We keep losing sales to people doing up small bathrooms, so I want a 30-inch vanity cabinet: washbasin on top, a cupboard for bottles and two drawers for small stuff. Mid-price, about 2,000 a year. It stands on the floor, because half these houses have partition walls nobody should hang a basin from. The top is the trade's 762 wide, at comfort height (860 to 915 off the floor). Nothing may stick out more than 550 from the wall, handles included. Keep it under 60 kg so two people can carry it upstairs. Leave 130 clear underneath for a mop, and cope with floors 8 mm out.

Daily use: water gets wiped straight off the top into the bowl, with no rim to catch dirt. People lean into the basin with 45 kg. Bottles 270 tall must stand upright, and a shelf takes 40 kg. Each drawer takes 8 kg and comes out at least 300; the door opens at least 90 degrees. Nothing slams, and nothing needs more than 30 N to open. Kids climb: with both drawers open and full, a 25 kg child on the front of one must not bring the cabinet over. It lives in steam and splashes.

It has to suit standard plumbing. The waste leaves the wall on the centre line, 406 to 559 up. The stop valves are 203 apart about the centre, 533 to 584 up, and stick out up to 75. Faucets are the three-hole kind: 35 mm holes, outer pair 203 apart. We're an ordinary furniture factory with sawing, routing, edge banding, veneering, solid-wood machining, turning, spraying and worktop fabrication. We have the usual suppliers for board, timber, stone, glass, metal sections, hardware and bathroom fittings.

---

**What the brief turns into**

Three loads matter. Someone leaning into the bowl adds 45 kg to a 6 kg basin, so about 500 N hangs from the top. The shelf carries 400 N. The third is the child on an open drawer, which threatens the whole cabinet.

The plumbing fixes the middle of the cabinet. Drain and waste are both on the centre line, and the hot stop stands 101.5 mm left of it.

**Dividing the space around a drain**

A divider in the middle would give two equal bays, but it would run straight into the drain and trap. I move it left: 15 mm thick, with its right face 84 mm left of centre. That leaves a 253 mm cupboard and a 436 mm drawer bay, with the drain inside the drawer bay.

The right side has three equal fronts, 432 x 216 mm. A third drawer would need the space from 608 to 828 mm above the floor, but the drain's tail comes down to 648 and the trap's arm crosses at about 606. So the top front is fixed, screwed to two cleats.

An ordinary trap would hang below the drain, inside the upper drawer, whose box tops out at 522 mm. The usual answer is a U-shaped drawer, which costs storage and needs a special box. Instead I buy a space-saving trap. Its arm passes about 64 mm above the drawer, and its bend hangs behind. The trap's nuts clear the drawer's back by 20 mm, so both drawers are the same plain box.

The hot stop falls almost in line with the divider. Above shelf level the divider's rear is cut back 80 mm from the wall, 5 mm more than the longest stop. The back has an opening 320 mm wide, starting 360 mm above the floor.

**Keeping it upright**

With a drawer out 340 mm, its face is 373 mm in front of the front feet. The child gives 245 N x 0.373 m = 91 Nm. The contents of both drawers add 157 N x 0.185 m = 29 Nm. Dead weight would have to supply all 120 Nm from about 0.2 m behind the feet. That takes about 60 kg, the whole mass allowance, before counting the drawers' own weight hanging out in front.

So the cabinet stands on its legs but is screwed to the wall against tipping. Three 5 x 70 screws pass through the rear rail, 786 mm up. Giving the cabinet's weight no credit, they share 120 / 0.786, or about 150 N. Two are reached through the open door. The third is 203 mm right of centre, because the pull comes from the drawers' side, and is driven with an angle driver through the upper drawer's opening. For any screw that misses a stud, three M5 cavity fixings must be packed with the cabinet, each rated for the whole load. They aren't in the model yet.

**A case for a damp room**

Large panels are 18 mm MDF, painted, to be ordered in the moisture-resistant grade. It has no grain to show through the paint, and its routed edges can be sprayed. The divider and shelf are 15 mm. The 6 mm back sits in glued grooves and keeps the case square. The sides stand on the bottom panel, so their load goes down into it near the legs.

Rails are beech with the grain along them, so damp air hardly changes their length. The front rail lies flat, 60 mm wide, and supports the top. The rear rail stands on edge, 80 mm high, to take the wall screws. Its dowels are spaced differently at each end, so it fits only one way round. Plywood blocks brace the top corners.

Turned beech legs, 150 mm long, taper from 46 to 32 mm. With 4 mm levellers they put the underside 154 mm up. A plinth would be stiffer, but would leave no room for the mop.

**A top that wipes into the bowl**

The basin goes under the top, so there is no raised rim. That exposes the edge of the opening to water and rules out laminated chipboard, whose core would swell there. Stone would serve, but it is heavier and needs wet cutting. I choose 18 mm acrylic solid surface, the same material right through, which can be routed and polished.

The bought porcelain basin has an overflow and suits a 390 x 260 mm opening. Four stainless steel clips, 4 mm thick, hold it, on M6 anchors set in epoxy. If one clip took half of the 500 N, leverage would put about 430 N on its anchor. Over a glued area of pi x 10 x 12 = 377 mm2 that is 1.1 MPa.

**Doors and drawers that close softly**

The inset door hangs on two concealed 35 mm cup hinges that open to 105 degrees. Undermount slides, 350 mm nominal, give 340 mm of travel and are rated at 40 kg. They fix the drawer box: 42 mm narrower inside than the bay, 340 mm long, with the floor recessed 13 mm. Boxes are 15 mm plywood with 6 mm floors. All fronts have 2 mm gaps.

**Making 2,000 a year**

Panels are routed from sheet, which needs no dies and makes openings, grooves and face bores together. It asks for rounded inside corners and stock thicknesses. Edge holes are bored in jigs. Edges of the thicker panels are eased 1 mm to hold paint, and joint faces stay bare for glue. Rails and cleats are crosscut from planed beech; legs are turned.

Pulls are cut from one T-shaped aluminium extrusion. Four a cabinet makes 8,000 a year, enough to justify a die. The 8 mm web is thick enough to tap M4.

Basin, faucet, drain, trap, hoses, hinges, slides, levellers and fixings are bought.

**Order of assembly**

1. Join the divider, drawer rails, front rail and back. Add the right side with the rear rail, then the left side, then the bottom.
2. Fit corner blocks, legs, slides and the fixed front.
3. Fit the shelf, the door and the finished drawers.
4. Turn the top over and fit faucet, basin, drain and supply lines, then bond it to the case.
5. On site, level the cabinet, connect the plumbing and drive the wall screws, the third with the upper drawer lifted out.

**Check against the brief**

- Top width 762 mm: met.
- Height 860 to 915 mm: met, 864 with the levellers in and 874 with them out.
- Reach from the wall, 550 mm: met, 490 over the pulls.
- Mass under 60 kg: met by estimate, about 50 kg.
- Mop clearance 130 mm: met, 154.
- Floor 8 mm out: met, 10 mm of adjustment.
- Wiping into the bowl: met, no raised rim.
- Leaning with 45 kg: to be tested. Shared evenly, the 500 N puts 125 N on each clip. With half of it on one clip, 250 N x 22 mm over the 18 x 4 mm of steel beside its slot gives about 115 MPa. A clip 2.5 mm thick would see about 290 MPa and bend.
- Bottles 270 mm tall: met, 312 under the shelf and 307 under its pins' collars.
- Shelf 40 kg: met for the board's strength, 1.6 MPa in bending against the 20 MPa asked of standard MDF. Sag of a millimetre or so is to be measured. Loose on four pins, the empty shelf would tip under 60 to 70 N on its very front edge, so two more pins above it, 295 mm behind the front pair, hold it down. With 400 N on that edge they take 400 x 35 / 295, or about 47 N between them. The front pins then carry about 224 N each, and their 5 mm holes in the MDF are to be load-tested before release.
- Drawers 8 kg and 300 mm: met, 40 kg slides and 340 mm.
- Door 90 degrees: met, 105.
- No slamming, 30 N to open: to be tested; both depend on the bought hinges and slides.
- Child on a drawer: to be tested. It depends on the three wall screws, and their plugs and cavity fixings have yet to prove the 150 N in a partition wall. Child, contents and about 4 kg of drawer make 37 kg, which could damage 25 kg slides even if the cabinet stayed up. The 40 kg slides cost more, and are to be tested with the child's weight on the front.
- Plumbing: the back's opening runs from 360 to 615 mm up at the hot stop and to 700 mm elsewhere, so it passes the full range of waste and stop heights, 406 to 584 mm. The trap is to be tried with the waste at 406 and at 559 mm.
- Faucet holes: met, three of 35 mm, outer pair 203 apart.
- Steam and splashes: to be tested, above all at the painted edges.
- Mid-price: not costed; parts and labour must be priced at 2,000 a year before release.

Some weak spots come from my own choices and stay open. Two of the wall screws are on the door side, where a screwdriver can reach, while the drawers are on the other. The third, on the drawers' side, needs an angle driver; the reach past the bowl is to be tried. The drawer fronts have no adjustment, so their 2 mm gaps depend on the boring. Its tolerances must be added up, and adjustable clips chosen if they use up the gap. The fixed front has a pull and will be tugged by mistake; the buyer is to be asked whether to leave that pull off.

design.py (build123d, millimetres) builds the pieces and their assembly, and ends with product, the parts list, where each made piece names the folder of its shop programs. Its other words: bodies: what moves as one, the first standing still; joins: how the copies of a body hold; joints: a tree, each at 0 in the pose drawn; holds_by: the pair that keeps a setting, or hand, or load; flexible: thin and springy; stops: copies that meet at the end of a range; order: each copy with the way it comes from, and how far; show: about six seconds of the product at work; in_place: wound, tied or threaded where it sits; carries: the load of its use; yearly: how many are made in a year; spec: the ratings, loads, sizes and flows of such a product. Part 1 of 2:

FILE: design.py
"""Bathroom vanity, 30 inch: a painted case on four legs with a door, two drawers, a top, a basin and a faucet."""
from build123d import *

# Boards and joints
BOARD, THIN, SKIN, EASE = 18, 15, 6, 1  # EASE: radius of the rounded edges
GROOVE_W, GROOVE_DEEP, TONGUE = SKIN + 0.4, 7, 6.5
DOWEL_D, DOWEL_IN_FACE, DOWEL_IN_EDGE, DRILL_POINT = 8, 11, 19, 3
SHORT, MEDIUM, LONG, WALL = (3.5, 13), (4, 30), (4, 45), (5, 70)  # wood screws
PILOT, CLEAR = {SHORT: 2.5, MEDIUM: 2.8, LONG: 2.8}, 4.5
SHEET, SYSTEM = 1.5, 37  # steel of the fittings, and their standard row of holes behind an edge

# The house's standard rough-in: waste on the centre line, 406 to 559 high; stops 203 apart, 533 to 584 high and up to 75 out of the wall
WASTE_Z, STOP_OUTLET_Z, STOP_ROOM = 483, 560, 80

# Case
WIDTH, DEPTH, HEIGHT, SETBACK = 740, 470, 846, 21  # divider and drawer rails stand back behind the fronts
LEG_H, LEG_TOP, LEG_FOOT, LEG_ROUND, LEG_INSET = 150, 46, 32, 3, 46
GLIDE_D, GLIDE_H, GLIDE_THREAD, GLIDE_STEM = 26, 4, 6, 25  # M6 levellers, screwed right in; they come out by 10
FOOT_INSERT_D, FOOT_INSERT_L, FOOT_PILOT, FOOT_PILOT_L = 10, 20, 8.5, 28
BOLT_D, BOLT_IN_LEG, BOLT_OUT, BOLT_PILOT, BOLT_PILOT_L = 8, 35, 15, 6, 40  # M8 hanger bolt
NUT_D, NUT_L, NUT_FLANGE, NUT_SEAT = 10, 15, 22, 23  # M8 T-nut, sunk flush
UNDERSIDE = GLIDE_H + LEG_H
DECK, INSIDE, FRONT, REAR = UNDERSIDE + BOARD, WIDTH / 2 - BOARD, -DEPTH / 2, DEPTH / 2
EDGE, BAY_X = FRONT + SETBACK, -84  # the divider's front edge, and its face in the drawer bay
BAY_W, BAY_MID, DIVIDER_X, SIDE_X = INSIDE - BAY_X, (INSIDE + BAY_X) / 2, BAY_X - THIN / 2, INSIDE + BOARD / 2
NOTCH_Z, NOTCH_TOP_Y, NOTCH_LOW_Y, NOTCH_R = 686, -178, -125, 90  # the divider's cut-out for the bowl
RELIEF_Y, RELIEF_Z, RELIEF_R = REAR - STOP_ROOM, 499, 10  # and for the hot stop and its line, in place of a cut made on site
SIDE_DOWEL_YS, DIVIDER_DOWEL_YS, TOP_DOWEL_Y = (-195, 0, 195), (-175, 175), -196
BOTTOM_SCREW_YS, BACK_SCREW_ZS = (-130, 130), (245, 330)
RAIL_W, REAR_RAIL_H, RAIL_DOWELS = 60, 80, 32
REAR_DOWEL_DROPS = {-1: (18, 50), 1: (18, 58)}  # unlike at its two ends, so that the rear rail fits only one way
WALL_SCREW_XS, WALL_SCREW_Z = (-305, -203, 203), HEIGHT - 60  # against tipping, two in line with the door's opening and one behind the drawers; the last two are on the usual studs
PLUG_D, PLUG_L, PLUG_BORE = 8, 50, 3.8
BACK_Y, BACK_TOP = REAR - 15, HEIGHT - REAR_RAIL_H - 1  # the rear rail has room to swell
GROOVE_Y, BOTTOM_GROOVE, SIDE_GROOVE = BACK_Y + SKIN / 2, 2 * (INSIDE + GROOVE_DEEP), BACK_TOP - DECK
WINDOW_X, WINDOW_SILL, WINDOW_TOP, WINDOW_R = 160, 360, 700, 20  # plumbing opening in the back, about the drain
WINDOW_STEP_X, WINDOW_STEP_Z = -60, 615
BLOCK, BLOCK_EAR, BLOCK_R = 70, 26, 8  # corner blocks
CLEAT_W, CLEAT_L, CLEAT_WALL_PITCH, CLEAT_FRONT_PITCH = 30, 190, 128, 64
SHELF_Z = 484
PIN_D, PIN_DEEP, PIN_FLAT = 5, 10, 1  # standard 5 mm shelf supports

# Fronts and pulls
GAP, FRONT_H = 2, 216
PITCH, FRONT_W = FRONT_H + GAP, BAY_W - 2 * GAP
DOOR_W, DOOR_H, DOOR_OPEN, DOOR_SWING = INSIDE + BAY_X - GAP, 3 * PITCH - GAP, 93, 105
PULL_L, PULL_OUT, PULL_H, PULL_LIP, PULL_ROUND, PULL_DROP = 147, 20, 13, 5, 2, 48
PULL_WEB = 8
PULL_HOLES, PULL_THREAD, PULL_THREAD_L, PULL_CORE, PULL_CORE_L = 128, 4, 10, 3.3, 13  # M4 on standard 128 mm centres

# Concealed hinges with the standard 35 mm cup and 48/6 screw pattern
CUP_D, CUP_DEEP, CUP_EDGE, CUP_PITCH, CUP_OFFSET = 35, 13, 22, 48, 6
HINGE_END, BUMPER_END, PLATE_PITCH, ARM_W, LINK_W, LINK_R = 80, 160, 32, 16, 10, (15, 21)
PIVOT_X, PIVOT_Y = 8, 4.5  # the links turn the door about one mean axis, this far from the side's front corner
DOOR_X, DOOR_BACK, PLATE_Y = GAP - PIVOT_X, BOARD - PIVOT_Y, SYSTEM + BOARD - PIVOT_Y
CUP_X = DOOR_X + CUP_EDGE

# Drawers, to the standard of 350 mm undermount slides: 10 shorter than the slide's nominal length, 42 less inside than the bay,
# floor recessed 13, hook hole 6 x 10 at 7 and 11
PULLED, NOMINAL, TRAVEL = {"lower drawer": 264, "upper drawer": 140}, 350, 340
BOX_L, BOX_H, BOX_IN, BOX_Z, RECESS = NOMINAL - 10, 120, BAY_W - 42, 12, 13
DADOS = [s * (BOX_L / 2 - THIN + SKIN / 2) for s in (-1, 1)]
BOX_SCREW_PITCH, BOX_SCREW_ZS = 320, (45, 95)
RUNNER_NOTCH, NOTCH_CORNER, HOOK_D, HOOK_DEEP, HOOK_SINK, HOOK_X, HOOK_Z = 35, 7, 6, 10, 9, 7, 11
SLIDE_Y, SLIDE_L, SLIDE_H, SLIDE_SCREW_YS, SLIDE_SCREW_Z = 5, 415, 45, (0, 64, 128, 288), 36
RUNNER, RUNNER_X, RUNNER_END, RUNNER_TOP, LUG = 16, 31, 410, BOX_Z + RECESS, 10
LATCH_L, LATCH_W, BARB, BARB_Y, CLIP_T, CLIP_SEAT, CLIP_SCREW_XS = 36, 8, 0.8, 30, 8, 3, (16, 44)

# Top and basin
TOP_W, TOP_D, TOP_T, TOP_CORNER, TOP_EASE = 762, 483, 18, 3, 1.5
OPENING_W, OPENING_D, OPENING_R, BASIN_Y = 390, 260, 12, -12
RIM, RIM_T, BASIN_WALL, BEAD, BASIN_CLIP_T = 25, 12, 9, 2, 4  # the bead takes up the scatter of the fired rim
BOWL = [(0, 392, 262, 14, 0), (38, 372, 250, 26, 1), (73, 324, 230, 38, 3), (97, 260, 204, 46, 6),
        (112, 190, 170, 50, 10), (120, 112, 112, 46, 14), (123, 64, 64, 30, 15)]  # depth, length, width, corner, shift to the rear
DUCT = [(-143, -16), (-127, -76), (-102, -113), (-58, -134), (0, -139)]  # y, z of the overflow's duct down the front wall
DUCT_W, DUCT_T, DUCT_WALL, OVERFLOW_D, OVERFLOW_Z = 30, 10, 6, 22, -30
CLIP_X, CLIP_PITCH = OPENING_W / 2 + RIM + 16, 160
CLIP_W, CLIP_HEEL, CLIP_RISER, CLIP_TIP, CLIP_SLOT = 25, 30, -15, -28, 10  # the slot lets a clip follow the rim by 5 each way
ANCHOR_D, ANCHOR_L, ANCHOR_THREAD, TOP_INSERT_HOLE, TOP_INSERT_DEEP = 10, 12, 6, 10.2, 12.5  # M6 anchors, set in epoxy
DRAIN_HOLE, DRAIN_THREAD, DRAIN_BORE, DRAIN_L = 45, 41.9, 34, 70  # standard G1 1/4 slotted drain
DRAIN_Y, DRAIN_Z, DRAIN_BOSS, DRAIN_SUNK, DRAIN_FLANGE, FLANGE_T = BOWL[-1][4], -BOWL[-1][0], 40, 4.5, 60, 2.5
STOPPER_D, STOPPER_SEAL, STOPPER_STEM, STOPPER_FOOT, LIFT = 44, 2, 6, -32, 7
TRAP_D, TRAP_X, TRAP_Y, TRAP_R, TRAP_DIP = 31.75, 56, 165, 27, 83  # standard 1 1/4 inch tube, with 54 of water seal
OFFSET_Z, OFFSET_FALL = 606, 4  # the trap's offset arm
FLANGE_SEAL, GASKET, SQUEEZED = 2, 5, 0.75  # free thicknesses, and the share of them that is left when tight

# Faucet
FAUCET_HOLE, SPREAD, FAUCET_Y = 35, 203, REAR - 48  # standard 8 inch widespread holes
BASE_R, HUB_Z, BALL_Z, BALL_R = 27, 57, 77, 8.5
SPOUT = [(0, 7, 44), (-3, 46, 37), (-13, 88, 30), (-35, 126, 25), (-70, 147, 23), (-108, 144, 24), (-132, 120, 26)]  # y, z, diameter
RING_BORE, RING_CORD, RING_GROOVE = 45, 2, 2.8  # O-rings under the three bases
SHANK, INLET, PORT, WATERWAY, STEM = 32, 20.95, 10, 7, 14  # M32x1.5 shanks, G1/2 inlets, M10x1 hose ports
NECK, PORT_FACE = 30, 13  # below its thread a valve is thinner than the nut's bore, and spot-faced for the hose
THREAD_END, SPOUT_END, PORT_Z, SHANK_END, INLET_END = -45, -60, -70, -84, -100
PORT_X, PORT_DEEP, LOOP_X, LOOP_Z, LOOP_R = 6.5, 5, 58, -122, 25
SUPPLY_END, UNION_DEEP, STOP_THREAD = STOP_OUTLET_Z - HEIGHT - TOP_T, 10, 14.3
BOW, BOW_Z, BOW_R = 66, -180, 30  # the slack of a supply line

UP, DOWN, LEFT, RIGHT, FORE, AFT = (0, 0, 1), (0, 0, -1), (-1, 0, 0), (1, 0, 0), (0, -1, 0), (0, 1, 0)
LOW, HIGH = (Align.CENTER, Align.CENTER, Align.MIN), (Align.CENTER, Align.CENTER, Align.MAX)


def aim(point, out):
    """The place of a fastener whose head faces along out."""
    return Plane(point, z_dir=out).location


def pair(middle, spacing):
    return middle - spacing / 2, middle + spacing / 2


def spread(places, pattern):
    return [place * p for place in places for p in pattern]


# Where the pieces stand
LEVELS = [DECK + k * PITCH for k in range(3)]  # floors of the two drawer openings and of the false front's
AT_BOTTOM, AT_BACK, AT_TOP, AT_DIVIDER = Pos(0, 0, UNDERSIDE), Pos(0, BACK_Y, DECK), Pos(0, 0, HEIGHT), Pos(DIVIDER_X, 0, DECK)
AT_SIDE = {s: Pos(s * SIDE_X, 0, DECK) for s in (-1, 1)}
AT_FRONT_RAIL = Pos(0, FRONT + RAIL_W / 2, HEIGHT - BOARD / 2)
AT_REAR_RAIL = Pos(0, REAR - BOARD / 2, HEIGHT - REAR_RAIL_H / 2)
AT_DRAWER_RAILS = [Pos(BAY_MID, EDGE + RAIL_W / 2, z - BOARD / 2) for z in LEVELS[1:]]
AT_BLOCKS = [Pos(x, y, HEIGHT - BOARD / 2) * Rot(Z=90 * k) for k, (x, y) in enumerate(
    [(-INSIDE, FRONT + RAIL_W), (INSIDE, FRONT + RAIL_W), (INSIDE, REAR - BOARD), (-INSIDE, REAR - BOARD)])]
AT_LEGS = [Pos(x, y, UNDERSIDE) for x in pair(0, WIDTH - 2 * LEG_INSET) for y in pair(0, DEPTH - 2 * LEG_INSET)]
AT_NUTS, AT_FEET = spread(AT_LEGS, [Pos(0, 0, BOARD)]), spread(AT_LEGS, [Pos(0, 0, -LEG_H)])
AT_FALSE_FRONT = Pos(BAY_MID, FRONT + BOARD, LEVELS[2])
AT_CLEATS = [AT_FALSE_FRONT * Pos(x, CLEAT_W / 2, PITCH / 2) * Rot(Y=turn) for x, turn in zip(pair(0, BAY_W - BOARD), (0, 180))]
AT_DRAWERS = [Pos(BAY_MID, FRONT + BOARD - out, z) for out, z in zip(PULLED.values(), LEVELS)]
AT_PIVOT = Pos(PIVOT_X - INSIDE, FRONT + PIVOT_Y, DECK + GAP)
AT_DOOR = AT_PIVOT * Rot(Z=-DOOR_OPEN)
AT_BASIN, AT_SPOUT = Pos(0, BASIN_Y, HEIGHT - BEAD), Pos(0, FAUCET_Y, HEIGHT + TOP_T)
AT_DRAIN = AT_BASIN * Pos(0, DRAIN_Y, DRAIN_Z)
AT_FLANGE = AT_DRAIN * Pos(0, 0, SQUEEZED * FLANGE_SEAL - DRAIN_SUNK)
AT_STOPPER, AT_TRAP = AT_FLANGE * Pos(0, 0, LIFT), AT_FLANGE * Pos(0, 0, -DRAIN_L)
AT_VALVES = [AT_SPOUT * Rot(Z=turn) * Pos(SPREAD / 2, 0, 0) for turn in (180, 0)]
AT_BASIN_CLIPS = [Pos(0, BASIN_Y, HEIGHT) * Rot(Z=turn) * Pos(CLIP_X, y, 0) for turn in (0, 180) for y in pair(0, CLIP_PITCH)]
HINGES = [Pos(0, 0, z) for z in (HINGE_END, DOOR_H - HINGE_END)]
BUMPERS = [aim((DOOR_X + DOOR_W - THIN / 2, DOOR_BACK, z), FORE) for z in (BUMPER_END, DOOR_H - BUMPER_END)]
CLIPS = [Pos(x, THIN, BOX_Z + RECESS / 2) * Rot(Y=turn) for x, turn in zip(pair(0, BAY_W - 2 * RUNNER_X - RUNNER), (0, 180))]
FRONT_PULL, DOOR_PULL = Pos(0, -BOARD, PITCH - PULL_DROP), Pos(DOOR_X + DOOR_W / 2, -PIVOT_Y, DOOR_H - PULL_DROP)
AT_PULLS = [*spread([*AT_DRAWERS, AT_FALSE_FRONT], [FRONT_PULL]), AT_DOOR * DOOR_PULL]

# Dowelled joints: the piece bored in its face, the piece bored in its edge, the way into that edge, the places
SIDES = {-1: "Left side-1", 1: "Right side-1"}
JOINTS = [
    *[("Bottom-1", name, UP, [(s * SIDE_X, y, DECK) for y in SIDE_DOWEL_YS]) for s, name in SIDES.items()],
    ("Bottom-1", "Divider-1", UP, [(DIVIDER_X, y, DECK) for y in DIVIDER_DOWEL_YS]),
    ("Front rail-1", "Divider-1", DOWN, [(DIVIDER_X, TOP_DOWEL_Y, HEIGHT - BOARD)]),
    *[(name, "Front rail-1", (-s, 0, 0), [(s * INSIDE, y, HEIGHT - BOARD / 2) for y in pair(FRONT + RAIL_W / 2, RAIL_DOWELS)])
      for s, name in SIDES.items()],
    *[(name, "Rear rail-1", (-s, 0, 0), [(s * INSIDE, REAR - BOARD / 2, HEIGHT - drop) for drop in REAR_DOWEL_DROPS[s]])
      for s, name in SIDES.items()],
    *[(name, f"Drawer rail-{k}", way, [(x, y, LEVELS[k] - BOARD / 2) for y in pair(EDGE + RAIL_W / 2, RAIL_DOWELS)])
      for k in (1, 2) for name, x, way in (("Divider-1", BAY_X, RIGHT), ("Right side-1", INSIDE, LEFT))]]
DOWELS = [(face, edge, aim(point, way)) for face, edge, way, points in JOINTS for point in points]

# Screws, in the piece that they pass through and in the case
IN_BLOCK = [aim((BLOCK - BLOCK_EAR / 2, BOARD, 0), AFT), aim((BOARD, BLOCK - BLOCK_EAR / 2, 0), RIGHT)]
IN_CLEAT_WALL = [aim((BOARD / 2, 0, z), RIGHT) for z in pair(0, CLEAT_WALL_PITCH)]
IN_CLEAT_FRONT = [aim((0, CLEAT_W / 2, z), AFT) for z in pair(0, CLEAT_FRONT_PITCH)]
IN_PLATE = [aim((SHEET - PIVOT_X, PLATE_Y, z), RIGHT) for z in pair(0, PLATE_PITCH)]
IN_CUP = [aim((CUP_X + CUP_OFFSET, DOOR_BACK + SHEET, z), AFT) for z in pair(0, CUP_PITCH)]
IN_BOX = [aim((x, THIN, BOX_Z + z), AFT) for x in pair(0, BOX_SCREW_PITCH) for z in BOX_SCREW_ZS]
IN_CLIP = [aim((x, CLIP_SEAT, 0), AFT) for x in CLIP_SCREW_XS]
IN_PULL = [aim((x, BOARD, 0), AFT) for x in pair(0, PULL_HOLES)]
BOTTOM_SCREWS = [aim((x, y, UNDERSIDE), DOWN) for x in (-SIDE_X, DIVIDER_X, SIDE_X) for y in BOTTOM_SCREW_YS]
BACK_SCREWS = [aim((DIVIDER_X, BACK_Y + SKIN, z), AFT) for z in BACK_SCREW_ZS]
WALL_SCREWS = [aim((x, REAR - BOARD, WALL_SCREW_Z), FORE) for x in WALL_SCREW_XS]
SLIDE_SCREWS = [aim((x, EDGE + SYSTEM + y, z + SLIDE_SCREW_Z), way)
                for x, way in ((BAY_X + SHEET, RIGHT), (INSIDE - SHEET, LEFT)) for z in LEVELS[:2] for y in SLIDE_SCREW_YS]
BLOCK_SCREWS, PLATE_SCREWS = spread(AT_BLOCKS, IN_BLOCK), spread([AT_PIVOT], spread(HINGES, IN_PLATE))
CLEAT_SCREWS, FALSE_FRONT_SCREWS = spread(AT_CLEATS, IN_CLEAT_WALL), spread(AT_CLEATS, IN_CLEAT_FRONT)
PINS = [Plane((x, y, z), x_dir=UP, z_dir=way).location  # on each wall two under the shelf, and one over it that keeps it from tipping
        for x, way in ((-INSIDE, RIGHT), (BAY_X - THIN, LEFT)) for y, z in (
            (EDGE + SYSTEM, SHELF_Z - PIN_FLAT), (BACK_Y - SYSTEM, SHELF_Z - PIN_FLAT), (RELIEF_Y - SYSTEM, SHELF_Z + THIN + 2 * PIN_FLAT))]


def holes(places, d, depth, at=Pos()):
    """Holes along the fasteners at places, in a piece that stands at at."""
    with Locations(*spread([at.inverse()], places)):
        Hole(d / 2, depth)


def pilots(places, screw, at=Pos()):
    holes(places, PILOT[screw], screw[1], at)


def countersinks(places, screw, at=Pos()):
    with Locations(*spread([at.inverse()], places)):
        CounterSinkHole((screw[0] + 0.5) / 2, screw[0], screw[1], 90)


def dowel_holes(copy, at, room=0.5):
    for side, depth in enumerate((DOWEL_IN_FACE + room, DOWEL_IN_EDGE + DRILL_POINT)):
        if places := [dowel[2] for dowel in DOWELS if dowel[side] == copy]:
            holes(places, DOWEL_D, depth, at)


def ease(board, axis, radius=EASE):
    """Rounds the edges of a board's two faces."""
    faces = board.faces().sort_by(axis)
    fillet(faces[0].edges() + faces[-1].edges(), radius)


def block(x, y, z, mode=Mode.ADD):
    """A box between pairs of coordinates."""
    with Locations((x[0], y[0], z[0])):
        Box(x[1] - x[0], y[1] - y[0], z[1] - z[0], align=Align.MIN, mode=mode)


# The case

def make_bottom():
    with BuildPart() as bottom:
        Box(WIDTH, DEPTH, BOARD, align=LOW)
        ease(bottom, Axis.Z)
        with BuildSketch(Plane.XY.offset(BOARD)), Locations((0, GROOVE_Y)):
            SlotCenterToCenter(BOTTOM_GROOVE, GROOVE_W)
        extrude(amount=-GROOVE_DEEP, mode=Mode.SUBTRACT)
        dowel_holes("Bottom-1", AT_BOTTOM)
        countersinks(BOTTOM_SCREWS, LONG, AT_BOTTOM)
        holes(AT_NUTS, NUT_D, BOARD, AT_BOTTOM)
        holes(AT_NUTS, NUT_SEAT, SHEET, AT_BOTTOM)
    return bottom.part


def case_side(s):
    at = AT_SIDE[s]
    with BuildPart() as side:
        Box(BOARD, DEPTH, HEIGHT - DECK, align=LOW)
        ease(side, Axis.X)
        with BuildSketch(Plane.YZ.offset(-s * BOARD / 2)), Locations((GROOVE_Y, SIDE_GROOVE / 2)):
            SlotCenterToCenter(SIDE_GROOVE, GROOVE_W, rotation=90)
        extrude(amount=s * GROOVE_DEEP, mode=Mode.SUBTRACT)
        dowel_holes(SIDES[s], at)
        pilots(BOTTOM_SCREWS, LONG, at)
        pilots(BLOCK_SCREWS + CLEAT_SCREWS, MEDIUM, at)
        pilots(SLIDE_SCREWS + PLATE_SCREWS, SHORT, at)
        holes(PINS, PIN_D, PIN_DEEP, at)
    return side.part


def make_left_side():
    return case_side(-1)


def make_right_side():
    return case_side(1)


def divider_outline():
    top, notch, relief = HEIGHT - BOARD - DECK, NOTCH_Z - DECK, RELIEF_Z - DECK
    with BuildSketch(Plane.YZ) as outline:
        Polygon((EDGE, 0), (BACK_Y, 0), (BACK_Y, relief), (RELIEF_Y, relief), (RELIEF_Y, notch), (NOTCH_LOW_Y, notch),
                (NOTCH_TOP_Y, top), (EDGE, top), align=None)
        fillet(outline.vertices().sort_by_distance((NOTCH_LOW_Y, notch, 0))[0], NOTCH_R)
        fillet(outline.vertices().sort_by_distance((RELIEF_Y, relief, 0))[0], RELIEF_R)
    return outline.sketch


def make_divider():
    with BuildPart() as divider:
        extrude(divider_outline(), THIN / 2, both=True)
        ease(divider, Axis.X)
        dowel_holes("Divider-1", AT_DIVIDER)
        pilots(BOTTOM_SCREWS, LONG, AT_DIVIDER)
        pilots(BACK_SCREWS + CLEAT_SCREWS, MEDIUM, AT_DIVIDER)
        pilots(SLIDE_SCREWS, SHORT, AT_DIVIDER)
        holes(PINS, PIN_D, PIN_DEEP, AT_DIVIDER)
    return divider.part


def back_outline():
    with BuildSketch() as window:
        Polygon((-WINDOW_X, WINDOW_SILL), (WINDOW_X, WINDOW_SILL), (WINDOW_X, WINDOW_TOP), (WINDOW_STEP_X, WINDOW_TOP),
                (WINDOW_STEP_X, WINDOW_STEP_Z), (-WINDOW_X, WINDOW_STEP_Z), align=None)
        fillet(window.vertices(), WINDOW_R)
    with BuildSketch(Plane.XZ) as outline:
        with Locations((0, -TONGUE)):
            Rectangle(2 * (INSIDE + TONGUE), BACK_TOP - DECK + TONGUE, align=(Align.CENTER, Align.MIN))
        with Locations((0, -DECK)):
            add(window.sketch, mode=Mode.SUBTRACT)
    return outline.sketch


def make_back():
    with BuildPart() as back:
        extrude(back_outline(), SKIN, dir=AFT)
        countersinks(BACK_SCREWS, MEDIUM, AT_BACK)
    return back.part


def make_front_rail():
    with BuildPart() as rail:
        Box(2 * INSIDE, RAIL_W, BOARD)
        fillet(rail.edges().filter_by(Axis.X), EASE)
        dowel_holes("Front rail-1", AT_FRONT_RAIL, DRILL_POINT)
        pilots(BLOCK_SCREWS, MEDIUM, AT_FRONT_RAIL)
    return rail.part

def make_rear_rail():
    with BuildPart() as rail:
        Box(2 * INSIDE, BOARD, REAR_RAIL_H)
        fillet(rail.edges().filter_by(Axis.X), EASE)
        dowel_holes("Rear rail-1", AT_REAR_RAIL)
        pilots(BLOCK_SCREWS, MEDIUM, AT_REAR_RAIL)
        countersinks(WALL_SCREWS, WALL, AT_REAR_RAIL)
    return rail.part


def make_drawer_rail():
    with BuildPart() as rail:
        Box(BAY_W, RAIL_W, BOARD)
        fillet(rail.edges().filter_by(Axis.X), EASE)
        dowel_holes("Drawer rail-1", AT_DRAWER_RAILS[0])
    return rail.part


def corner_block_outline():
    root = BLOCK - BLOCK_EAR
    with BuildSketch() as outline:
        Polygon((0, 0), (BLOCK, 0), (BLOCK, BOARD), (root, BOARD), (BOARD, root), (BOARD, BLOCK), (0, BLOCK), align=None)
        fillet([v for v in outline.vertices() if root in (v.X, v.Y)], BLOCK_R)
    return outline.sketch

def make_corner_block():
    with BuildPart() as corner:
        extrude(corner_block_outline(), BOARD / 2, both=True)
        countersinks(IN_BLOCK, MEDIUM)
    return corner.part


def make_cleat():  # holds the false front
    with BuildPart() as cleat:
        Box(BOARD, CLEAT_W, CLEAT_L)
        countersinks(IN_CLEAT_WALL, MEDIUM)
        countersinks(IN_CLEAT_FRONT, LONG)
    return cleat.part


def make_shelf():
    with BuildPart() as shelf:
        Box(INSIDE + BAY_X - THIN - 2 * GAP, BACK_Y - EDGE - 2 * GAP, THIN, align=LOW)
        ease(shelf, Axis.Z)
    return shelf.part


def make_leg():
    with BuildPart() as leg:
        Cone(LEG_FOOT / 2, LEG_TOP / 2, LEG_H, align=HIGH)
        fillet(leg.edges().sort_by(Axis.Z)[0], LEG_ROUND)
        Hole(BOLT_PILOT / 2, BOLT_PILOT_L)
        holes([Pos(0, 0, -LEG_H)], FOOT_PILOT, FOOT_PILOT_L)
    return leg.part


def top_outline():
    with BuildSketch() as outline:
        with Locations((0, REAR - TOP_D / 2)):
            RectangleRounded(TOP_W, TOP_D, TOP_CORNER)
        with Locations((0, BASIN_Y)):
            RectangleRounded(OPENING_W, OPENING_D, OPENING_R, mode=Mode.SUBTRACT)
    return outline.sketch


def make_top():
    with BuildPart() as top:
        extrude(top_outline(), TOP_T)
        ease(top, Axis.Z, TOP_EASE)
        with Locations((0, FAUCET_Y)), GridLocations(SPREAD / 2, 0, 3, 1):
            Hole(FAUCET_HOLE / 2, TOP_T)
        holes(AT_BASIN_CLIPS, TOP_INSERT_HOLE, TOP_INSERT_DEEP, AT_TOP)
    return top.part


# Fronts, door and drawers

def slab_front(screws, size):
    with BuildPart() as front:
        with Locations((0, -BOARD / 2, GAP)):
            Box(FRONT_W, BOARD, FRONT_H, align=LOW)
        ease(front, Axis.Y)
        holes(spread([FRONT_PULL], IN_PULL), CLEAR, BOARD)
        pilots(screws, size)
    return front.part


def make_drawer_front():
    return slab_front(IN_BOX, MEDIUM)


def make_false_front():
    return slab_front(spread([AT_FALSE_FRONT.inverse()], FALSE_FRONT_SCREWS), LONG)


def make_door():
    with BuildPart() as door:
        with Locations((DOOR_X, -PIVOT_Y)):
            Box(DOOR_W, BOARD, DOOR_H, align=Align.MIN)
        ease(door, Axis.Y)
        holes(spread(HINGES, [aim((CUP_X, DOOR_BACK, 0), AFT)]), CUP_D, CUP_DEEP)
        pilots(spread(HINGES, IN_CUP), SHORT)
        holes(spread([DOOR_PULL], IN_PULL), CLEAR, BOARD)
    return door.part


def pull_section():
    with BuildSketch(Plane.YZ) as section, Locations((-PULL_OUT, 0)):
        Rectangle(PULL_OUT, PULL_WEB, align=(Align.MIN, Align.CENTER))
        RectangleRounded(PULL_LIP, PULL_H, PULL_ROUND, align=(Align.MIN, Align.CENTER))
    return section.sketch


def make_pull():
    with BuildPart() as pull:
        extrude(pull_section(), PULL_L / 2, both=True)
        with BuildSketch(Plane.XZ.offset(PULL_OUT)):  # the lip's round ends
            Rectangle(2 * PULL_L, 2 * PULL_H)
            SlotOverall(PULL_L, PULL_H, mode=Mode.SUBTRACT)
        extrude(amount=-PULL_LIP, mode=Mode.SUBTRACT)
        holes(IN_PULL, PULL_THREAD, BOARD + PULL_THREAD_L)
        holes(IN_PULL, PULL_CORE, BOARD + PULL_CORE_L)
    return pull.part


def make_drawer_side():
    """Grooved on its inner face (x = 0) for the floor and for the tongues of the two ends."""
    with BuildPart() as side:
        Box(THIN, BOX_L, BOX_H, align=(Align.MAX, Align.CENTER, Align.MIN))
        ease(side, Axis.X)
        with BuildSketch(Plane.YZ):
            with Locations((0, RECESS + GROOVE_W / 2)):
                Rectangle(BOX_L, GROOVE_W)
            with Locations(*[(y, BOX_H / 2) for y in DADOS]):
                Rectangle(GROOVE_W, BOX_H)
        extrude(amount=-GROOVE_DEEP, mode=Mode.SUBTRACT)
    return side.part


def drawer_end_outline(notched):
    with BuildSketch(Plane.XZ) as outline:
        Rectangle(BOX_IN + 2 * TONGUE, BOX_H, align=(Align.CENTER, Align.MIN))
        if notched:  # for the runners
            with GridLocations(BOX_IN, 0, 2, 1):
                RectangleRounded(2 * RUNNER_NOTCH, 2 * RECESS, NOTCH_CORNER, mode=Mode.SUBTRACT)
    return outline.sketch


def drawer_end(notched):
    """Outer face at y = 0; rebated to a tongue at each end, and grooved inside for the floor."""
    with BuildPart() as end:
        extrude(drawer_end_outline(notched), THIN, dir=AFT)
        ease(end, Axis.Y)
        with GridLocations(BOX_IN + 2 * TONGUE, 0, 2, 1):
            Box(2 * TONGUE, 2 * (THIN - SKIN), BOX_H, align=LOW, mode=Mode.SUBTRACT)
        with Locations((0, THIN, RECESS)):
            Box(BAY_W, 2 * GROOVE_DEEP, GROOVE_W, align=LOW, mode=Mode.SUBTRACT)
    return end.part


def make_drawer_inner_front():
    with BuildPart() as end:
        add(drawer_end(False))
        countersinks(IN_BOX, MEDIUM, Pos(0, 0, BOX_Z))
        pilots(spread(CLIPS, IN_CLIP), SHORT, Pos(0, 0, BOX_Z))
    return end.part


def make_drawer_back():
    with BuildPart() as end:
        add(drawer_end(True))
        with Locations(*[aim((x, 0, RECESS + HOOK_Z), FORE) for x in pair(0, BOX_IN - 2 * HOOK_X)]):
            CounterSinkHole(HOOK_D / 2, HOOK_SINK / 2, HOOK_DEEP, 90)
    return end.part


def make_drawer_floor():
    with BuildPart() as floor:
        Box(BOX_IN + 2 * TONGUE, BOX_L - 2 * (THIN - TONGUE), SKIN, align=LOW)
    return floor.part


# Bought: basin, drain and faucet

def bowl(wall):
    with BuildPart() as body:
        for depth, length, width, corner, shift in BOWL:
            with BuildSketch(Plane.XY.offset(-depth * (1 - wall / DRAIN_Z))), Locations((0, shift)):
                RectangleRounded(length + 2 * wall, width + 2 * wall, corner + wall)
        loft()
    return body.part


def duct(wall):
    path = Spline(*[(0, y, z) for y, z in DUCT])
    with BuildPart() as body:
        with BuildSketch(Plane(path @ 0, x_dir=RIGHT, z_dir=path % 0)):
            RectangleRounded(DUCT_W + 2 * wall, DUCT_T + 2 * wall, 3 + wall)
        sweep(path=path)
    return body.part


def make_basin():
    with BuildPart() as basin:
        with BuildSketch():
            RectangleRounded(OPENING_W + 2 * RIM, OPENING_D + 2 * RIM, RIM)
        extrude(amount=-RIM_T)
        add(bowl(BASIN_WALL))
        add(duct(DUCT_WALL))
        block(pair(0, DUCT_W + 3 * DUCT_WALL), pair(DUCT[0][0], DUCT_T + 2.5 * DUCT_WALL), (DUCT[0][1] - DUCT_WALL, -1))  # the duct's head
        add(bowl(0), mode=Mode.SUBTRACT)
        with Locations((0, DRAIN_Y, DRAIN_Z)):
            Cylinder(DRAIN_FLANGE / 2 + BASIN_WALL, DRAIN_BOSS, align=HIGH)
            CounterBoreHole(DRAIN_HOLE / 2, DRAIN_FLANGE / 2 + 1, DRAIN_SUNK, DRAIN_BOSS)
        add(duct(0), mode=Mode.SUBTRACT)
        holes([aim((0, -OPENING_D / 2, OVERFLOW_Z), AFT)], OVERFLOW_D, BASIN_WALL + 2)
    return basin.part


def make_silicone_bead():  # laid wet between rim and top, which the clips then draw together
    with BuildPart() as bead:
        with BuildSketch():
            RectangleRounded(OPENING_W + RIM, OPENING_D + RIM, RIM)
            RectangleRounded(*BOWL[0][1:4], mode=Mode.SUBTRACT)
        extrude(amount=BEAD)
    return bead.part


def make_basin_clip():
    drop, t = BEAD + RIM_T, BASIN_CLIP_T
    with BuildPart() as clip:
        with BuildSketch(Plane.XZ):
            Polygon((CLIP_HEEL, 0), (CLIP_RISER, 0), (CLIP_RISER, -drop), (CLIP_TIP, -drop), (CLIP_TIP, -drop - t),
                    (CLIP_RISER + t, -drop - t), (CLIP_RISER + t, -t), (CLIP_HEEL, -t), align=None)
        extrude(amount=CLIP_W / 2, both=True)
        with BuildSketch():
            SlotCenterToCenter(CLIP_SLOT, ANCHOR_THREAD + 0.6)
        extrude(amount=-t, mode=Mode.SUBTRACT)
    return clip.part


def make_drain():
    with BuildPart() as drain:
        Cylinder(DRAIN_FLANGE / 2, FLANGE_T, align=LOW)
        Cylinder(DRAIN_THREAD / 2, DRAIN_L, align=HIGH)
        Hole(DRAIN_BORE / 2, DRAIN_L)
        block(pair(0, 20), pair(0, DRAIN_FLANGE), (-20, -7), Mode.SUBTRACT)  # slots for the overflow
        block(pair(0, DRAIN_BORE + 2), pair(0, 4), (-45, -38))  # crossbar
        add(make_round((14, -45, -12)))  # cartridge
        add(make_round((9.1, STOPPER_FOOT, STOPPER_FOOT + 3 + LIFT), (STOPPER_STEM + 0.1, STOPPER_FOOT, 0)), mode=Mode.SUBTRACT)
    return drain.part


def make_stopper():  # pressed once it shuts, pressed again it springs up
    under = FLANGE_T + SQUEEZED * STOPPER_SEAL
    with BuildPart() as stopper:
        with Locations((0, 0, under)):
            Cylinder(STOPPER_D / 2, 4, align=LOW)
        fillet(stopper.edges().sort_by(Axis.Z)[-1], 3)
        add(make_round((STOPPER_STEM, STOPPER_FOOT, under), (9, STOPPER_FOOT, STOPPER_FOOT + 3), (12, 0, under - STOPPER_SEAL)))
    return stopper.part


def make_trap():  # its arm leads over the upper drawer, and the bend hangs behind it
    _, y, z = AT_TRAP.position
    dip = WASTE_Z - TRAP_DIP
    route = [(0, y, z), (0, y, OFFSET_Z), (TRAP_X, TRAP_Y, OFFSET_Z - OFFSET_FALL), (TRAP_X, TRAP_Y, dip), (0, TRAP_Y, dip),
             (0, TRAP_Y, WASTE_Z), (0, REAR, WASTE_Z)]
    with BuildPart() as trap:
        with BuildLine() as path:
            FilletPolyline(*[Vector(point) - AT_TRAP.position for point in route], radius=TRAP_R)
        with BuildSketch():
            Circle(TRAP_D / 2)
        sweep(path=path.line)
        with Locations(*[(x, TRAP_Y - y, dip + TRAP_R + 15 - z) for x in (0, TRAP_X)]):
            Cylinder(22, 16)
        add(make_round((50, -4, UNION_DEEP)))
        holes([Pos(0, 0, UNION_DEEP)], DRAIN_THREAD, UNION_DEEP)
        with BuildSketch():
            Circle(TRAP_D / 2 - SHEET)
        sweep(path=path.line, mode=Mode.SUBTRACT)
    return trap.part


def make_back_nut(thread, flange, flats):
    with BuildPart() as nut:
        Cylinder(flange / 2, 2, align=HIGH)
        with BuildSketch():
            RegularPolygon(flats / 2, 6, major_radius=False)
        extrude(amount=-10)
        Hole(thread / 2, 10)
    return nut.part


def make_flat_seal(thickness):  # at its free thickness, so it reaches into the two faces that squeeze it
    return make_round((DRAIN_FLANGE, *pair(-SQUEEZED * thickness / 2, thickness)), bore=DRAIN_THREAD)


def base_groove():
    with BuildPart() as groove:
        with BuildSketch(Plane.XZ), Locations(((RING_BORE + RING_CORD) / 2, 0)):
            Rectangle(RING_GROOVE, SQUEEZED * RING_CORD, align=(Align.CENTER, Align.MIN))
        revolve()
    return groove.part


def make_base_ring():
    with BuildPart() as ring:
        Torus((RING_BORE + RING_CORD) / 2, RING_CORD / 2)
    return ring.part


def make_spout():
    path = Spline(*[(0, y, z) for y, z, _ in SPOUT], tangents=(UP, (0, -0.4, -1)))
    stations = [Plane((0, y, z), x_dir=RIGHT, z_dir=path.tangent_at(Vector(0, y, z))) for y, z, _ in SPOUT]
    with BuildPart() as spout:
        Cylinder(BASE_R, SPOUT[0][1], align=LOW)
        fillet(spout.edges().sort_by(Axis.Z)[-1], 3)
        add(base_groove(), mode=Mode.SUBTRACT)
        Cylinder(SHANK / 2, -SPOUT_END, align=HIGH)
        for plane, (_, _, d) in zip(stations, SPOUT):
            with BuildSketch(plane):
                Circle(d / 2)
        loft()
        for plane in stations:  # waterway
            with BuildSketch(plane):
                Circle(6)
        loft(mode=Mode.SUBTRACT)
        with Locations(stations[-1]):  # aerator
            Cylinder(11, 9, align=LOW)
            with Locations((0, 0, 5)):
                Cylinder(13, 4)
            Hole(7, 9)
        holes([Pos(0, 0, -18)], 18, 30)  # mixing chamber
        with Locations(*[aim((x, 0, SPOUT_END), DOWN) for x in (-PORT_X, PORT_X)]):
            CounterBoreHole(WATERWAY / 2, PORT / 2, PORT_DEEP, 14)
    return spout.part


def make_cold_valve():
    with BuildPart() as valve:
        with BuildSketch(Plane.XZ):
            with BuildLine():
                Polyline((9, HUB_Z), (0, HUB_Z), (0, INLET_END), (INLET / 2, INLET_END), (INLET / 2, SHANK_END), (NECK / 2, SHANK_END),
                         (NECK / 2, THREAD_END), (SHANK / 2, THREAD_END), (SHANK / 2, 0), (BASE_R, 0), (BASE_R, 3))
                Spline((BASE_R, 3), (25.5, 5.5), (23, 6.5))
                Polyline((23, 6.5), (22, 9), (19.5, 10))
                Spline((19.5, 10), (14, 23), (10.5, 40), (9, HUB_Z))
            make_face()
        revolve()
        add(base_groove(), mode=Mode.SUBTRACT)
        with Locations((0, 0, HUB_Z)):
            CounterBoreHole(PORT / 2, STEM / 2, HUB_Z - PORT_Z + WATERWAY, HUB_Z - INLET_END)
        with Locations(aim((-PORT_FACE, 0, PORT_Z), LEFT)):
            Cylinder(PORT / 2 + 2, NECK, align=LOW, mode=Mode.SUBTRACT)
            CounterBoreHole(WATERWAY / 2, PORT / 2, PORT_DEEP, PORT_FACE)
        with Locations(Rot(Z=-105)):  # the stem's lug turns a quarter in this pocket
            Cylinder(10, 4, 120, align=None, mode=Mode.SUBTRACT)
    return valve.part


def make_hot_valve():
    return mirror(make_cold_valve(), Plane.XZ)


def make_lever():
    stem, foot = (STEM - 0.06) / 2, PORT_Z - WATERWAY
    with BuildPart() as lever:
        with BuildSketch(Plane.XZ):
            with BuildLine():
                Polyline((5, 67), (5, BALL_Z), (0, BALL_Z), (0, foot), (stem, foot), (stem, HUB_Z), (9, HUB_Z), (9, 60), (8, 61))
                Spline((8, 61), (7, 65), (5, 67))
            make_face()
        revolve()
        with Locations((0, 0, BALL_Z)):
            Sphere(BALL_R)
        with BuildSketch(Plane.XY.offset(BALL_Z)):
            with BuildLine():
                Polyline((20, 3), (17, 3.5), (16, 5.5), (14, 5.5), (12, 3), (-10, 3), (-11, 4.5), (-13, 4.5), (-14, 2.5), (-18, 1), (-18, 0), (83, 0))
                ThreePointArc((83, 0), (81, 3), (77, 2.5))
                Polyline((77, 2.5), (76, 5.5), (73, 5.5), (72, 4))
                Spline((72, 4), (50, 7), (32, 5), (20, 3))
            make_face()
        revolve(axis=Axis((0, 0, BALL_Z), RIGHT))
        with Locations(Rot(Z=-15)):  # stop lug
            Cylinder(9.8, 4, 30, align=None)
        holes([Pos(0, 0, foot)], PORT, 1.6 * WATERWAY)
        holes([aim((0, 0, PORT_Z), AFT)], WATERWAY, STEM)
    return lever.part


def make_hose():
    start = SPREAD / 2 - PORT_FACE + PORT_DEEP
    with BuildPart() as hose:
        with BuildLine(Plane.XZ) as path:
            FilletPolyline((start, PORT_Z), (LOOP_X, PORT_Z), (LOOP_X, LOOP_Z), (PORT_X, LOOP_Z), (PORT_X, SPOUT_END + PORT_DEEP), radius=LOOP_R)
        with BuildSketch(Plane((start, 0, PORT_Z), z_dir=LEFT)):
            Circle(PORT / 2)
            Circle(WATERWAY / 2, mode=Mode.SUBTRACT)
        sweep(path=path.line)
    return hose.part


def make_supply_line():  # from a valve's G1/2 inlet to the house's 3/8 inch compression stop
    with BuildPart() as line:
        with BuildLine(Plane.XZ) as path:
            FilletPolyline((0, INLET_END), (0, BOW_Z), (BOW, BOW_Z), (BOW, BOW_Z - BOW), (0, BOW_Z - BOW), (0, SUPPLY_END), radius=BOW_R)
        with BuildSketch(Plane.XY.offset(INLET_END)):
            Circle(6)
        sweep(path=path.line)
        for end, thread_d in ((aim((0, 0, INLET_END), UP), INLET), (aim((0, 0, SUPPLY_END), DOWN), STOP_THREAD)):
            with BuildSketch(Plane(end).offset(-4)):
                RegularPolygon(thread_d / 2 + 2, 6, major_radius=False)
            extrude(amount=UNION_DEEP + 4)
            holes([end * Pos(0, 0, UNION_DEEP)], thread_d, UNION_DEEP)
        with BuildSketch(Plane.XY.offset(INLET_END)):
            Circle(WATERWAY / 2)
        sweep(path=path.line, mode=Mode.SUBTRACT)
    return line.part


# Bought: hinges, slides and fasteners

def make_hinge_arm():
    with BuildPart() as arm:
        with BuildSketch():
            Polygon((14, 2), (28, 2), (28, 20), (20, 38), (18, 72), (-PIVOT_X, 72), (-PIVOT_X, 36), (6, 32), (10, 14), align=None)
            Circle(LINK_R[0] + 1, mode=Mode.SUBTRACT)
        extrude(amount=ARM_W / 2, both=True)
        Cylinder(LINK_R[1], LINK_W, mode=Mode.SUBTRACT)
        with BuildSketch(Plane.YZ.offset(-PIVOT_X)), Locations((PLATE_Y, 0)):
            RectangleRounded(20, PLATE_PITCH + 16, 6)
        extrude(amount=SHEET)
        countersinks(IN_PLATE, SHORT)
    return arm.part

def make_hinge_cup():
    floor, face = DOOR_BACK - CUP_DEEP + 1, Plane.XZ.offset(-DOOR_BACK)
    with BuildPart() as cup:
        with BuildSketch(face), Locations((CUP_X, 0)):
            Circle((CUP_D - 0.5) / 2)
        extrude(amount=CUP_DEEP - 0.2)
        with BuildSketch(face), Locations((CUP_X + CUP_OFFSET, 0)):
            RectangleRounded(26, CUP_PITCH + 14, 10)
        extrude(amount=-SHEET)
        block(pair(CUP_X, 28), (floor, BOARD), pair(0, ARM_W + 1), Mode.SUBTRACT)
        with BuildSketch():
            Circle(LINK_R[1] - 0.05)
            Circle(LINK_R[0], mode=Mode.SUBTRACT)
            with Locations((0.5 - PIVOT_X, floor)):
                Rectangle(CUP_D, CUP_D, align=Align.MIN, mode=Mode.INTERSECT)
        extrude(amount=LINK_W / 2 - 0.05, both=True)
        countersinks(IN_CUP, SHORT)
    return cup.part

def make_left_slide():
    """Origin on the bay's wall and floor, at the back of the shut drawer front."""
    end, track, stop = SLIDE_Y + SLIDE_L, RUNNER - 2 * SHEET - 0.1, RUNNER_END - TRAVEL - LUG
    with BuildPart() as slide:
        block((0, SHEET), (SLIDE_Y, end), (1, SLIDE_H))
        block((0, RUNNER_X + SHEET), (SLIDE_Y, end), (1, 1 + SHEET))
        block(pair(RUNNER_X, 2 * SHEET), (THIN + 1, end), (1, RUNNER_TOP - RUNNER / 2))
        block(pair(RUNNER_X, track), (THIN + 1, end), pair(RUNNER_TOP - RUNNER / 2, track))
        block((SHEET, RUNNER_X + RUNNER / 2), (RUNNER_END, end), (1, RUNNER_TOP))  # soft closer
        block((SHEET, 22), (stop - LUG, stop), (1, 8))  # outer stop
        countersinks(SLIDE_SCREWS[:len(SLIDE_SCREW_YS)], SHORT, Pos(BAY_X, FRONT + BOARD, DECK))
    return slide.part


def make_left_runner():
    (x0, x1), y, middle = pair(RUNNER_X, RUNNER), (THIN, RUNNER_END), RUNNER_TOP - RUNNER / 2
    hook = (BAY_W - BOX_IN) / 2 + HOOK_X, BOX_L, RUNNER_TOP + HOOK_Z
    with BuildPart() as runner:
        block((x0, x1), y, pair(middle, RUNNER))
        block(pair(RUNNER_X, RUNNER - 2 * SHEET), y, pair(middle, RUNNER - 2 * SHEET), Mode.SUBTRACT)
        block(pair(RUNNER_X, 4), y, (0, middle), Mode.SUBTRACT)
        block((14, x0 + 1), (RUNNER_END - LUG, RUNNER_END), (4, 10))  # stop lug
        block(pair(hook[0], 10), (BOX_L, BOX_L + 2), (RUNNER_TOP, hook[2] + 5))  # rear hook
        with Locations(aim(hook, FORE)):
            Cylinder((HOOK_D - 1) / 2, HOOK_DEEP - 1, align=LOW)
        chamfer(runner.edges().filter_by(GeomType.CIRCLE).sort_by(Axis.Y)[0], 1.5)  # the hook's point
        block((RUNNER_X, x1), (THIN + BARB_Y, THIN + LATCH_L + 1), pair(BOX_Z + RECESS / 2, LATCH_W + 1.6), Mode.SUBTRACT)  # window for the clip
    return runner.part


def make_right_slide():
    return mirror(make_left_slide(), Plane.YZ)


def make_right_runner():
    return mirror(make_left_runner(), Plane.YZ)


def make_release_clip():
    with BuildPart() as clip:
        block((0, CLIP_SCREW_XS[1] + 8), (0, CLIP_T), pair(0, RECESS - 1))
        with BuildSketch():  # sprung latch with its barb, and the finger tab that frees it
            Polygon((0, 0), (2, 0), (2, LATCH_L - 3), (12, LATCH_L + 5), (12, LATCH_L + 8), (0, LATCH_L), (-BARB, BARB_Y + 1), (-BARB, BARB_Y), (0, BARB_Y), align=None)
        extrude(amount=LATCH_W / 2, both=True)
        holes(spread(IN_CLIP, [Pos(0, 0, CLIP_T - CLIP_SEAT)]), 2 * SHORT[0] + 0.4, CLIP_T - CLIP_SEAT)
        countersinks(IN_CLIP, SHORT)
    return clip.part


def make_shelf_pin():
    with BuildPart() as pin:
        add(make_round((PIN_D + 0.05, 1 - PIN_DEEP, 0), (8, 0, 0.8)))
        block((-PIN_FLAT, PIN_FLAT), pair(0, 7.5), (0.8, 13))  # the spoon that the shelf lies on
    return pin.part


def make_wood_screw(d, length):
    with BuildPart() as screw:
        with BuildSketch(Plane.XZ):
            Polygon((0, 0), (0, -length), (0.15, -length), (d / 2, 1.2 * d - length), (d / 2, -d / 2), (d, 0), align=None)
        revolve()
    return screw.part


def make_pan_screw(d, length):
    with BuildPart() as screw:
        Cylinder(d, {4: 3.1, 6: 4.6}[d], align=LOW)
        fillet(screw.edges().sort_by(Axis.Z)[-1], 0.4 * d)
        Cylinder(d / 2, length, align=HIGH)
    return screw.part


def make_round(*steps, bore=0):
    """A turned standard part from steps of (diameter, from z, to z)."""
    with BuildPart() as part:
        for d, z0, z1 in steps:
            with Locations((0, 0, z0)):
                Cylinder(d / 2, z1 - z0, align=LOW)
        if bore:
            Hole(bore / 2)
    return part.part


if __name__ == "__main__":
    short, medium, long, wall_screw = (make_wood_screw(*size) for size in (SHORT, MEDIUM, LONG, WALL))
    pull_screw, basin_screw = make_pan_screw(PULL_THREAD, 25), make_pan_screw(ANCHOR_THREAD, 12)
    dowel, bolt = make_round((DOWEL_D - 0.1, -DOWEL_IN_FACE, DOWEL_IN_EDGE)), make_round((BOLT_D, -BOLT_IN_LEG, BOLT_OUT))
    pin = make_shelf_pin()
    t_nut = make_round((NUT_FLANGE, -SHEET, 0), (NUT_D + 0.05, -NUT_L, 0), bore=BOLT_D)
    insert, bumper = make_round((ANCHOR_D, -ANCHOR_L, 0), bore=ANCHOR_THREAD), make_round((10, -3, 0))
    glide, foot_insert = make_round((GLIDE_D, -GLIDE_H, 0), (GLIDE_THREAD, 0, GLIDE_STEM)), make_round((FOOT_INSERT_D, 0, FOOT_INSERT_L), bore=GLIDE_THREAD)
    plug, stopper_seal = make_round((PLUG_D, -PLUG_L, 0), bore=PLUG_BORE), make_round((STOPPER_D - 2, -STOPPER_SEAL, 0), bore=STOPPER_STEM)
    leg, pull, rail, corner, cleat = make_leg(), make_pull(), make_drawer_rail(), make_corner_block(), make_cleat()
    front, side, inner, back, floor = make_drawer_front(), make_drawer_side(), make_drawer_inner_front(), make_drawer_back(), make_drawer_floor()
    arm, cup, release, clip = make_hinge_arm(), make_hinge_cup(), make_release_clip(), make_basin_clip()
    lever, hose, supply, faucet_nut = make_lever(), make_hose(), make_supply_line(), make_back_nut(SHANK, 48, 38)
    left_slide, right_slide, left_runner, right_runner = make_left_slide(), make_right_slide(), make_left_runner(), make_right_runner()
    boxes, ring = spread(AT_DRAWERS, [Pos(0, BOX_L / 2, BOX_Z)]), make_base_ring()
    assembly = Compound(children=[
        AT_BOTTOM * make_bottom(),  # Bottom-1
        AT_SIDE[-1] * make_left_side(),  # Left side-1
        AT_SIDE[1] * make_right_side(),  # Right side-1
        AT_DIVIDER * make_divider(),  # Divider-1
        AT_BACK * make_back(),  # Back-1
        AT_FRONT_RAIL * make_front_rail(),  # Front rail-1
        AT_REAR_RAIL * make_rear_rail(),  # Rear rail-1
        *[at * rail for at in AT_DRAWER_RAILS],  # Drawer rail
        *[at * corner for at in AT_BLOCKS],  # Corner block
        *[at * cleat for at in AT_CLEATS],  # Cleat
        AT_FALSE_FRONT * make_false_front(),  # False front-1
        Pos((BAY_X - THIN - INSIDE) / 2, (EDGE + BACK_Y) / 2, SHELF_Z) * make_shelf(),  # Shelf-1
        *[at * leg for at in AT_LEGS],  # Leg
        AT_DOOR * make_door(),  # Door-1
        *[at * front for at in AT_DRAWERS],  # Drawer front
        *[at * Rot(Z=turn) * Pos(-BOX_IN / 2, 0, 0) * side for at in boxes for turn in (0, 180)],  # Drawer side
        *[at * Pos(0, -BOX_L / 2, 0) * inner for at in boxes],  # Drawer inner front
        *[at * Pos(0, BOX_L / 2, 0) * Rot(Z=180) * back for at in boxes],  # Drawer back
        *[at * Pos(0, 0, RECESS) * floor for at in boxes],  # Drawer floor
        *[at * pull for at in AT_PULLS],  # Pull
        AT_TOP * make_top(),  # Top-1
        AT_BASIN * make_basin(),  # Basin-1
        AT_BASIN * make_silicone_bead(),  # Silicone bead-1
        *[at * clip for at in AT_BASIN_CLIPS],  # Basin clip
        *[at * Rot(X=180) * insert for at in AT_BASIN_CLIPS],  # Top insert
        *[at * aim((0, 0, -BASIN_CLIP_T), DOWN) * basin_screw for at in AT_BASIN_CLIPS],  # Basin screw
        AT_FLANGE * make_drain(),  # Drain-1
        AT_STOPPER * make_stopper(),  # Stopper-1
        AT_STOPPER * Pos(0, 0, FLANGE_T + SQUEEZED * STOPPER_SEAL) * stopper_seal,  # Stopper seal-1
        AT_TRAP * make_trap(),  # Trap-1
        AT_FLANGE * make_flat_seal(FLANGE_SEAL),  # Flange seal-1
        AT_DRAIN * Pos(0, 0, -DRAIN_BOSS) * make_flat_seal(GASKET),  # Drain gasket-1
        AT_DRAIN * Pos(0, 0, -DRAIN_BOSS - SQUEEZED * GASKET) * make_back_nut(DRAIN_THREAD, DRAIN_FLANGE, 50),  # Drain nut-1
        AT_SPOUT * make_spout(),  # Spout-1
        AT_VALVES[0] * make_hot_valve(),  # Hot valve-1
        AT_VALVES[1] * make_cold_valve(),  # Cold valve-1
        *[at * lever for at in AT_VALVES],  # Lever
        *[at * Pos(0, 0, SQUEEZED * RING_CORD / 2) * ring for at in (*AT_VALVES, AT_SPOUT)],  # Base ring
        *[at * Pos(0, 0, -TOP_T) * faucet_nut for at in (*AT_VALVES, AT_SPOUT)],  # Faucet nut
        *[AT_SPOUT * Rot(Z=turn) * hose for turn in (180, 0)],  # Hose
        *[Pos(at.position) * supply for at in AT_VALVES],  # Supply line
        *[AT_PIVOT * at * arm for at in HINGES],  # Hinge arm
        *[AT_DOOR * at * cup for at in HINGES],  # Hinge cup
        *[AT_DOOR * at * bumper for at in BUMPERS],  # Bumper
        *[Pos(BAY_X, FRONT + BOARD, z) * left_slide for z in LEVELS[:2]],  # Left slide
        *[Pos(INSIDE, FRONT + BOARD, z) * right_slide for z in LEVELS[:2]],  # Right slide
        *[at * Pos(-BAY_W / 2, 0, 0) * left_runner for at in AT_DRAWERS],  # Left runner
        *[at * Pos(BAY_W / 2, 0, 0) * right_runner for at in AT_DRAWERS],  # Right runner
        *[at * release for at in spread(AT_DRAWERS, CLIPS)],  # Release clip
        *[at * dowel for _, _, at in DOWELS],  # Dowel
        *[at * pin for at in PINS],  # Shelf pin
        *[at * t_nut for at in AT_NUTS],  # Leg nut
        *[at * bolt for at in AT_LEGS],  # Hanger bolt
        *[at * foot_insert for at in AT_FEET],  # Foot insert
        *[at * glide for at in AT_FEET],  # Leveller
        *[at * wall_screw for at in WALL_SCREWS],  # Wall screw
        *[at * Pos(0, 0, -BOARD) * plug for at in WALL_SCREWS],  # Wall plug
        *[at * long for at in BOTTOM_SCREWS],  # Bottom screw
        *[at * medium for at in BACK_SCREWS],  # Back screw
        *[at * medium for at in BLOCK_SCREWS],  # Block screw
        *[at * medium for at in CLEAT_SCREWS],  # Cleat screw
        *[at * long for at in FALSE_FRONT_SCREWS],  # False front screw
        *[at * medium for at in spread(AT_DRAWERS, IN_BOX)],  # Drawer front screw
        *[at * short for at in SLIDE_SCREWS],  # Slide screw
        *[at * short for at in spread(AT_DRAWERS, spread(CLIPS, IN_CLIP))],  # Clip screw
        *[at * short for at in PLATE_SCREWS],  # Plate screw
        *[AT_DOOR * at * short for at in spread(HINGES, IN_CUP)],  # Cup screw
        *[at * pull_screw for at in spread(AT_PULLS, IN_PULL)],  # Pull screw
    ])


def copies(name, count, batch=1):
    """The names of count copies: the first, second, ... batch of that many."""
    return [f"{name}-{count * (batch - 1) + k + 1}" for k in range(count)]


def dowels(face):
    return [f"Dowel-{k}" for k, dowel in enumerate(DOWELS, 1) if dowel[0] == face]


def put(names, way=None, travel=60):
    return {"put": names, "from": way, "travel": travel} if way else {"put": names}


def thread(male, d, pitch, start, end):
    """Between two points, or between two heights on the axis."""
    start, end = (p if isinstance(p, tuple) else (0, 0, p) for p in (start, end))
    return {"male": male, "d": d, "pitch": pitch, "from": start, "to": end}


def bought(name, material, finish, grams, *threads):
    return {"bought": name, "material": material, "finish": finish, "grams": grams, "threads": list(threads)}


GREEN, BRONZE = "#244a3f paint", "#55555a paint"
WOODEN = {"MDF": ["Bottom", "Left side", "Right side", "Divider", "Back", "Shelf", "Door", "False front", "Drawer front"],
          "plywood": ["Drawer side", "Drawer inner front", "Drawer back", "Drawer floor", "Corner block"],
          "beech": ["Front rail", "Rear rail", "Drawer rail", "Cleat", "Leg"]}
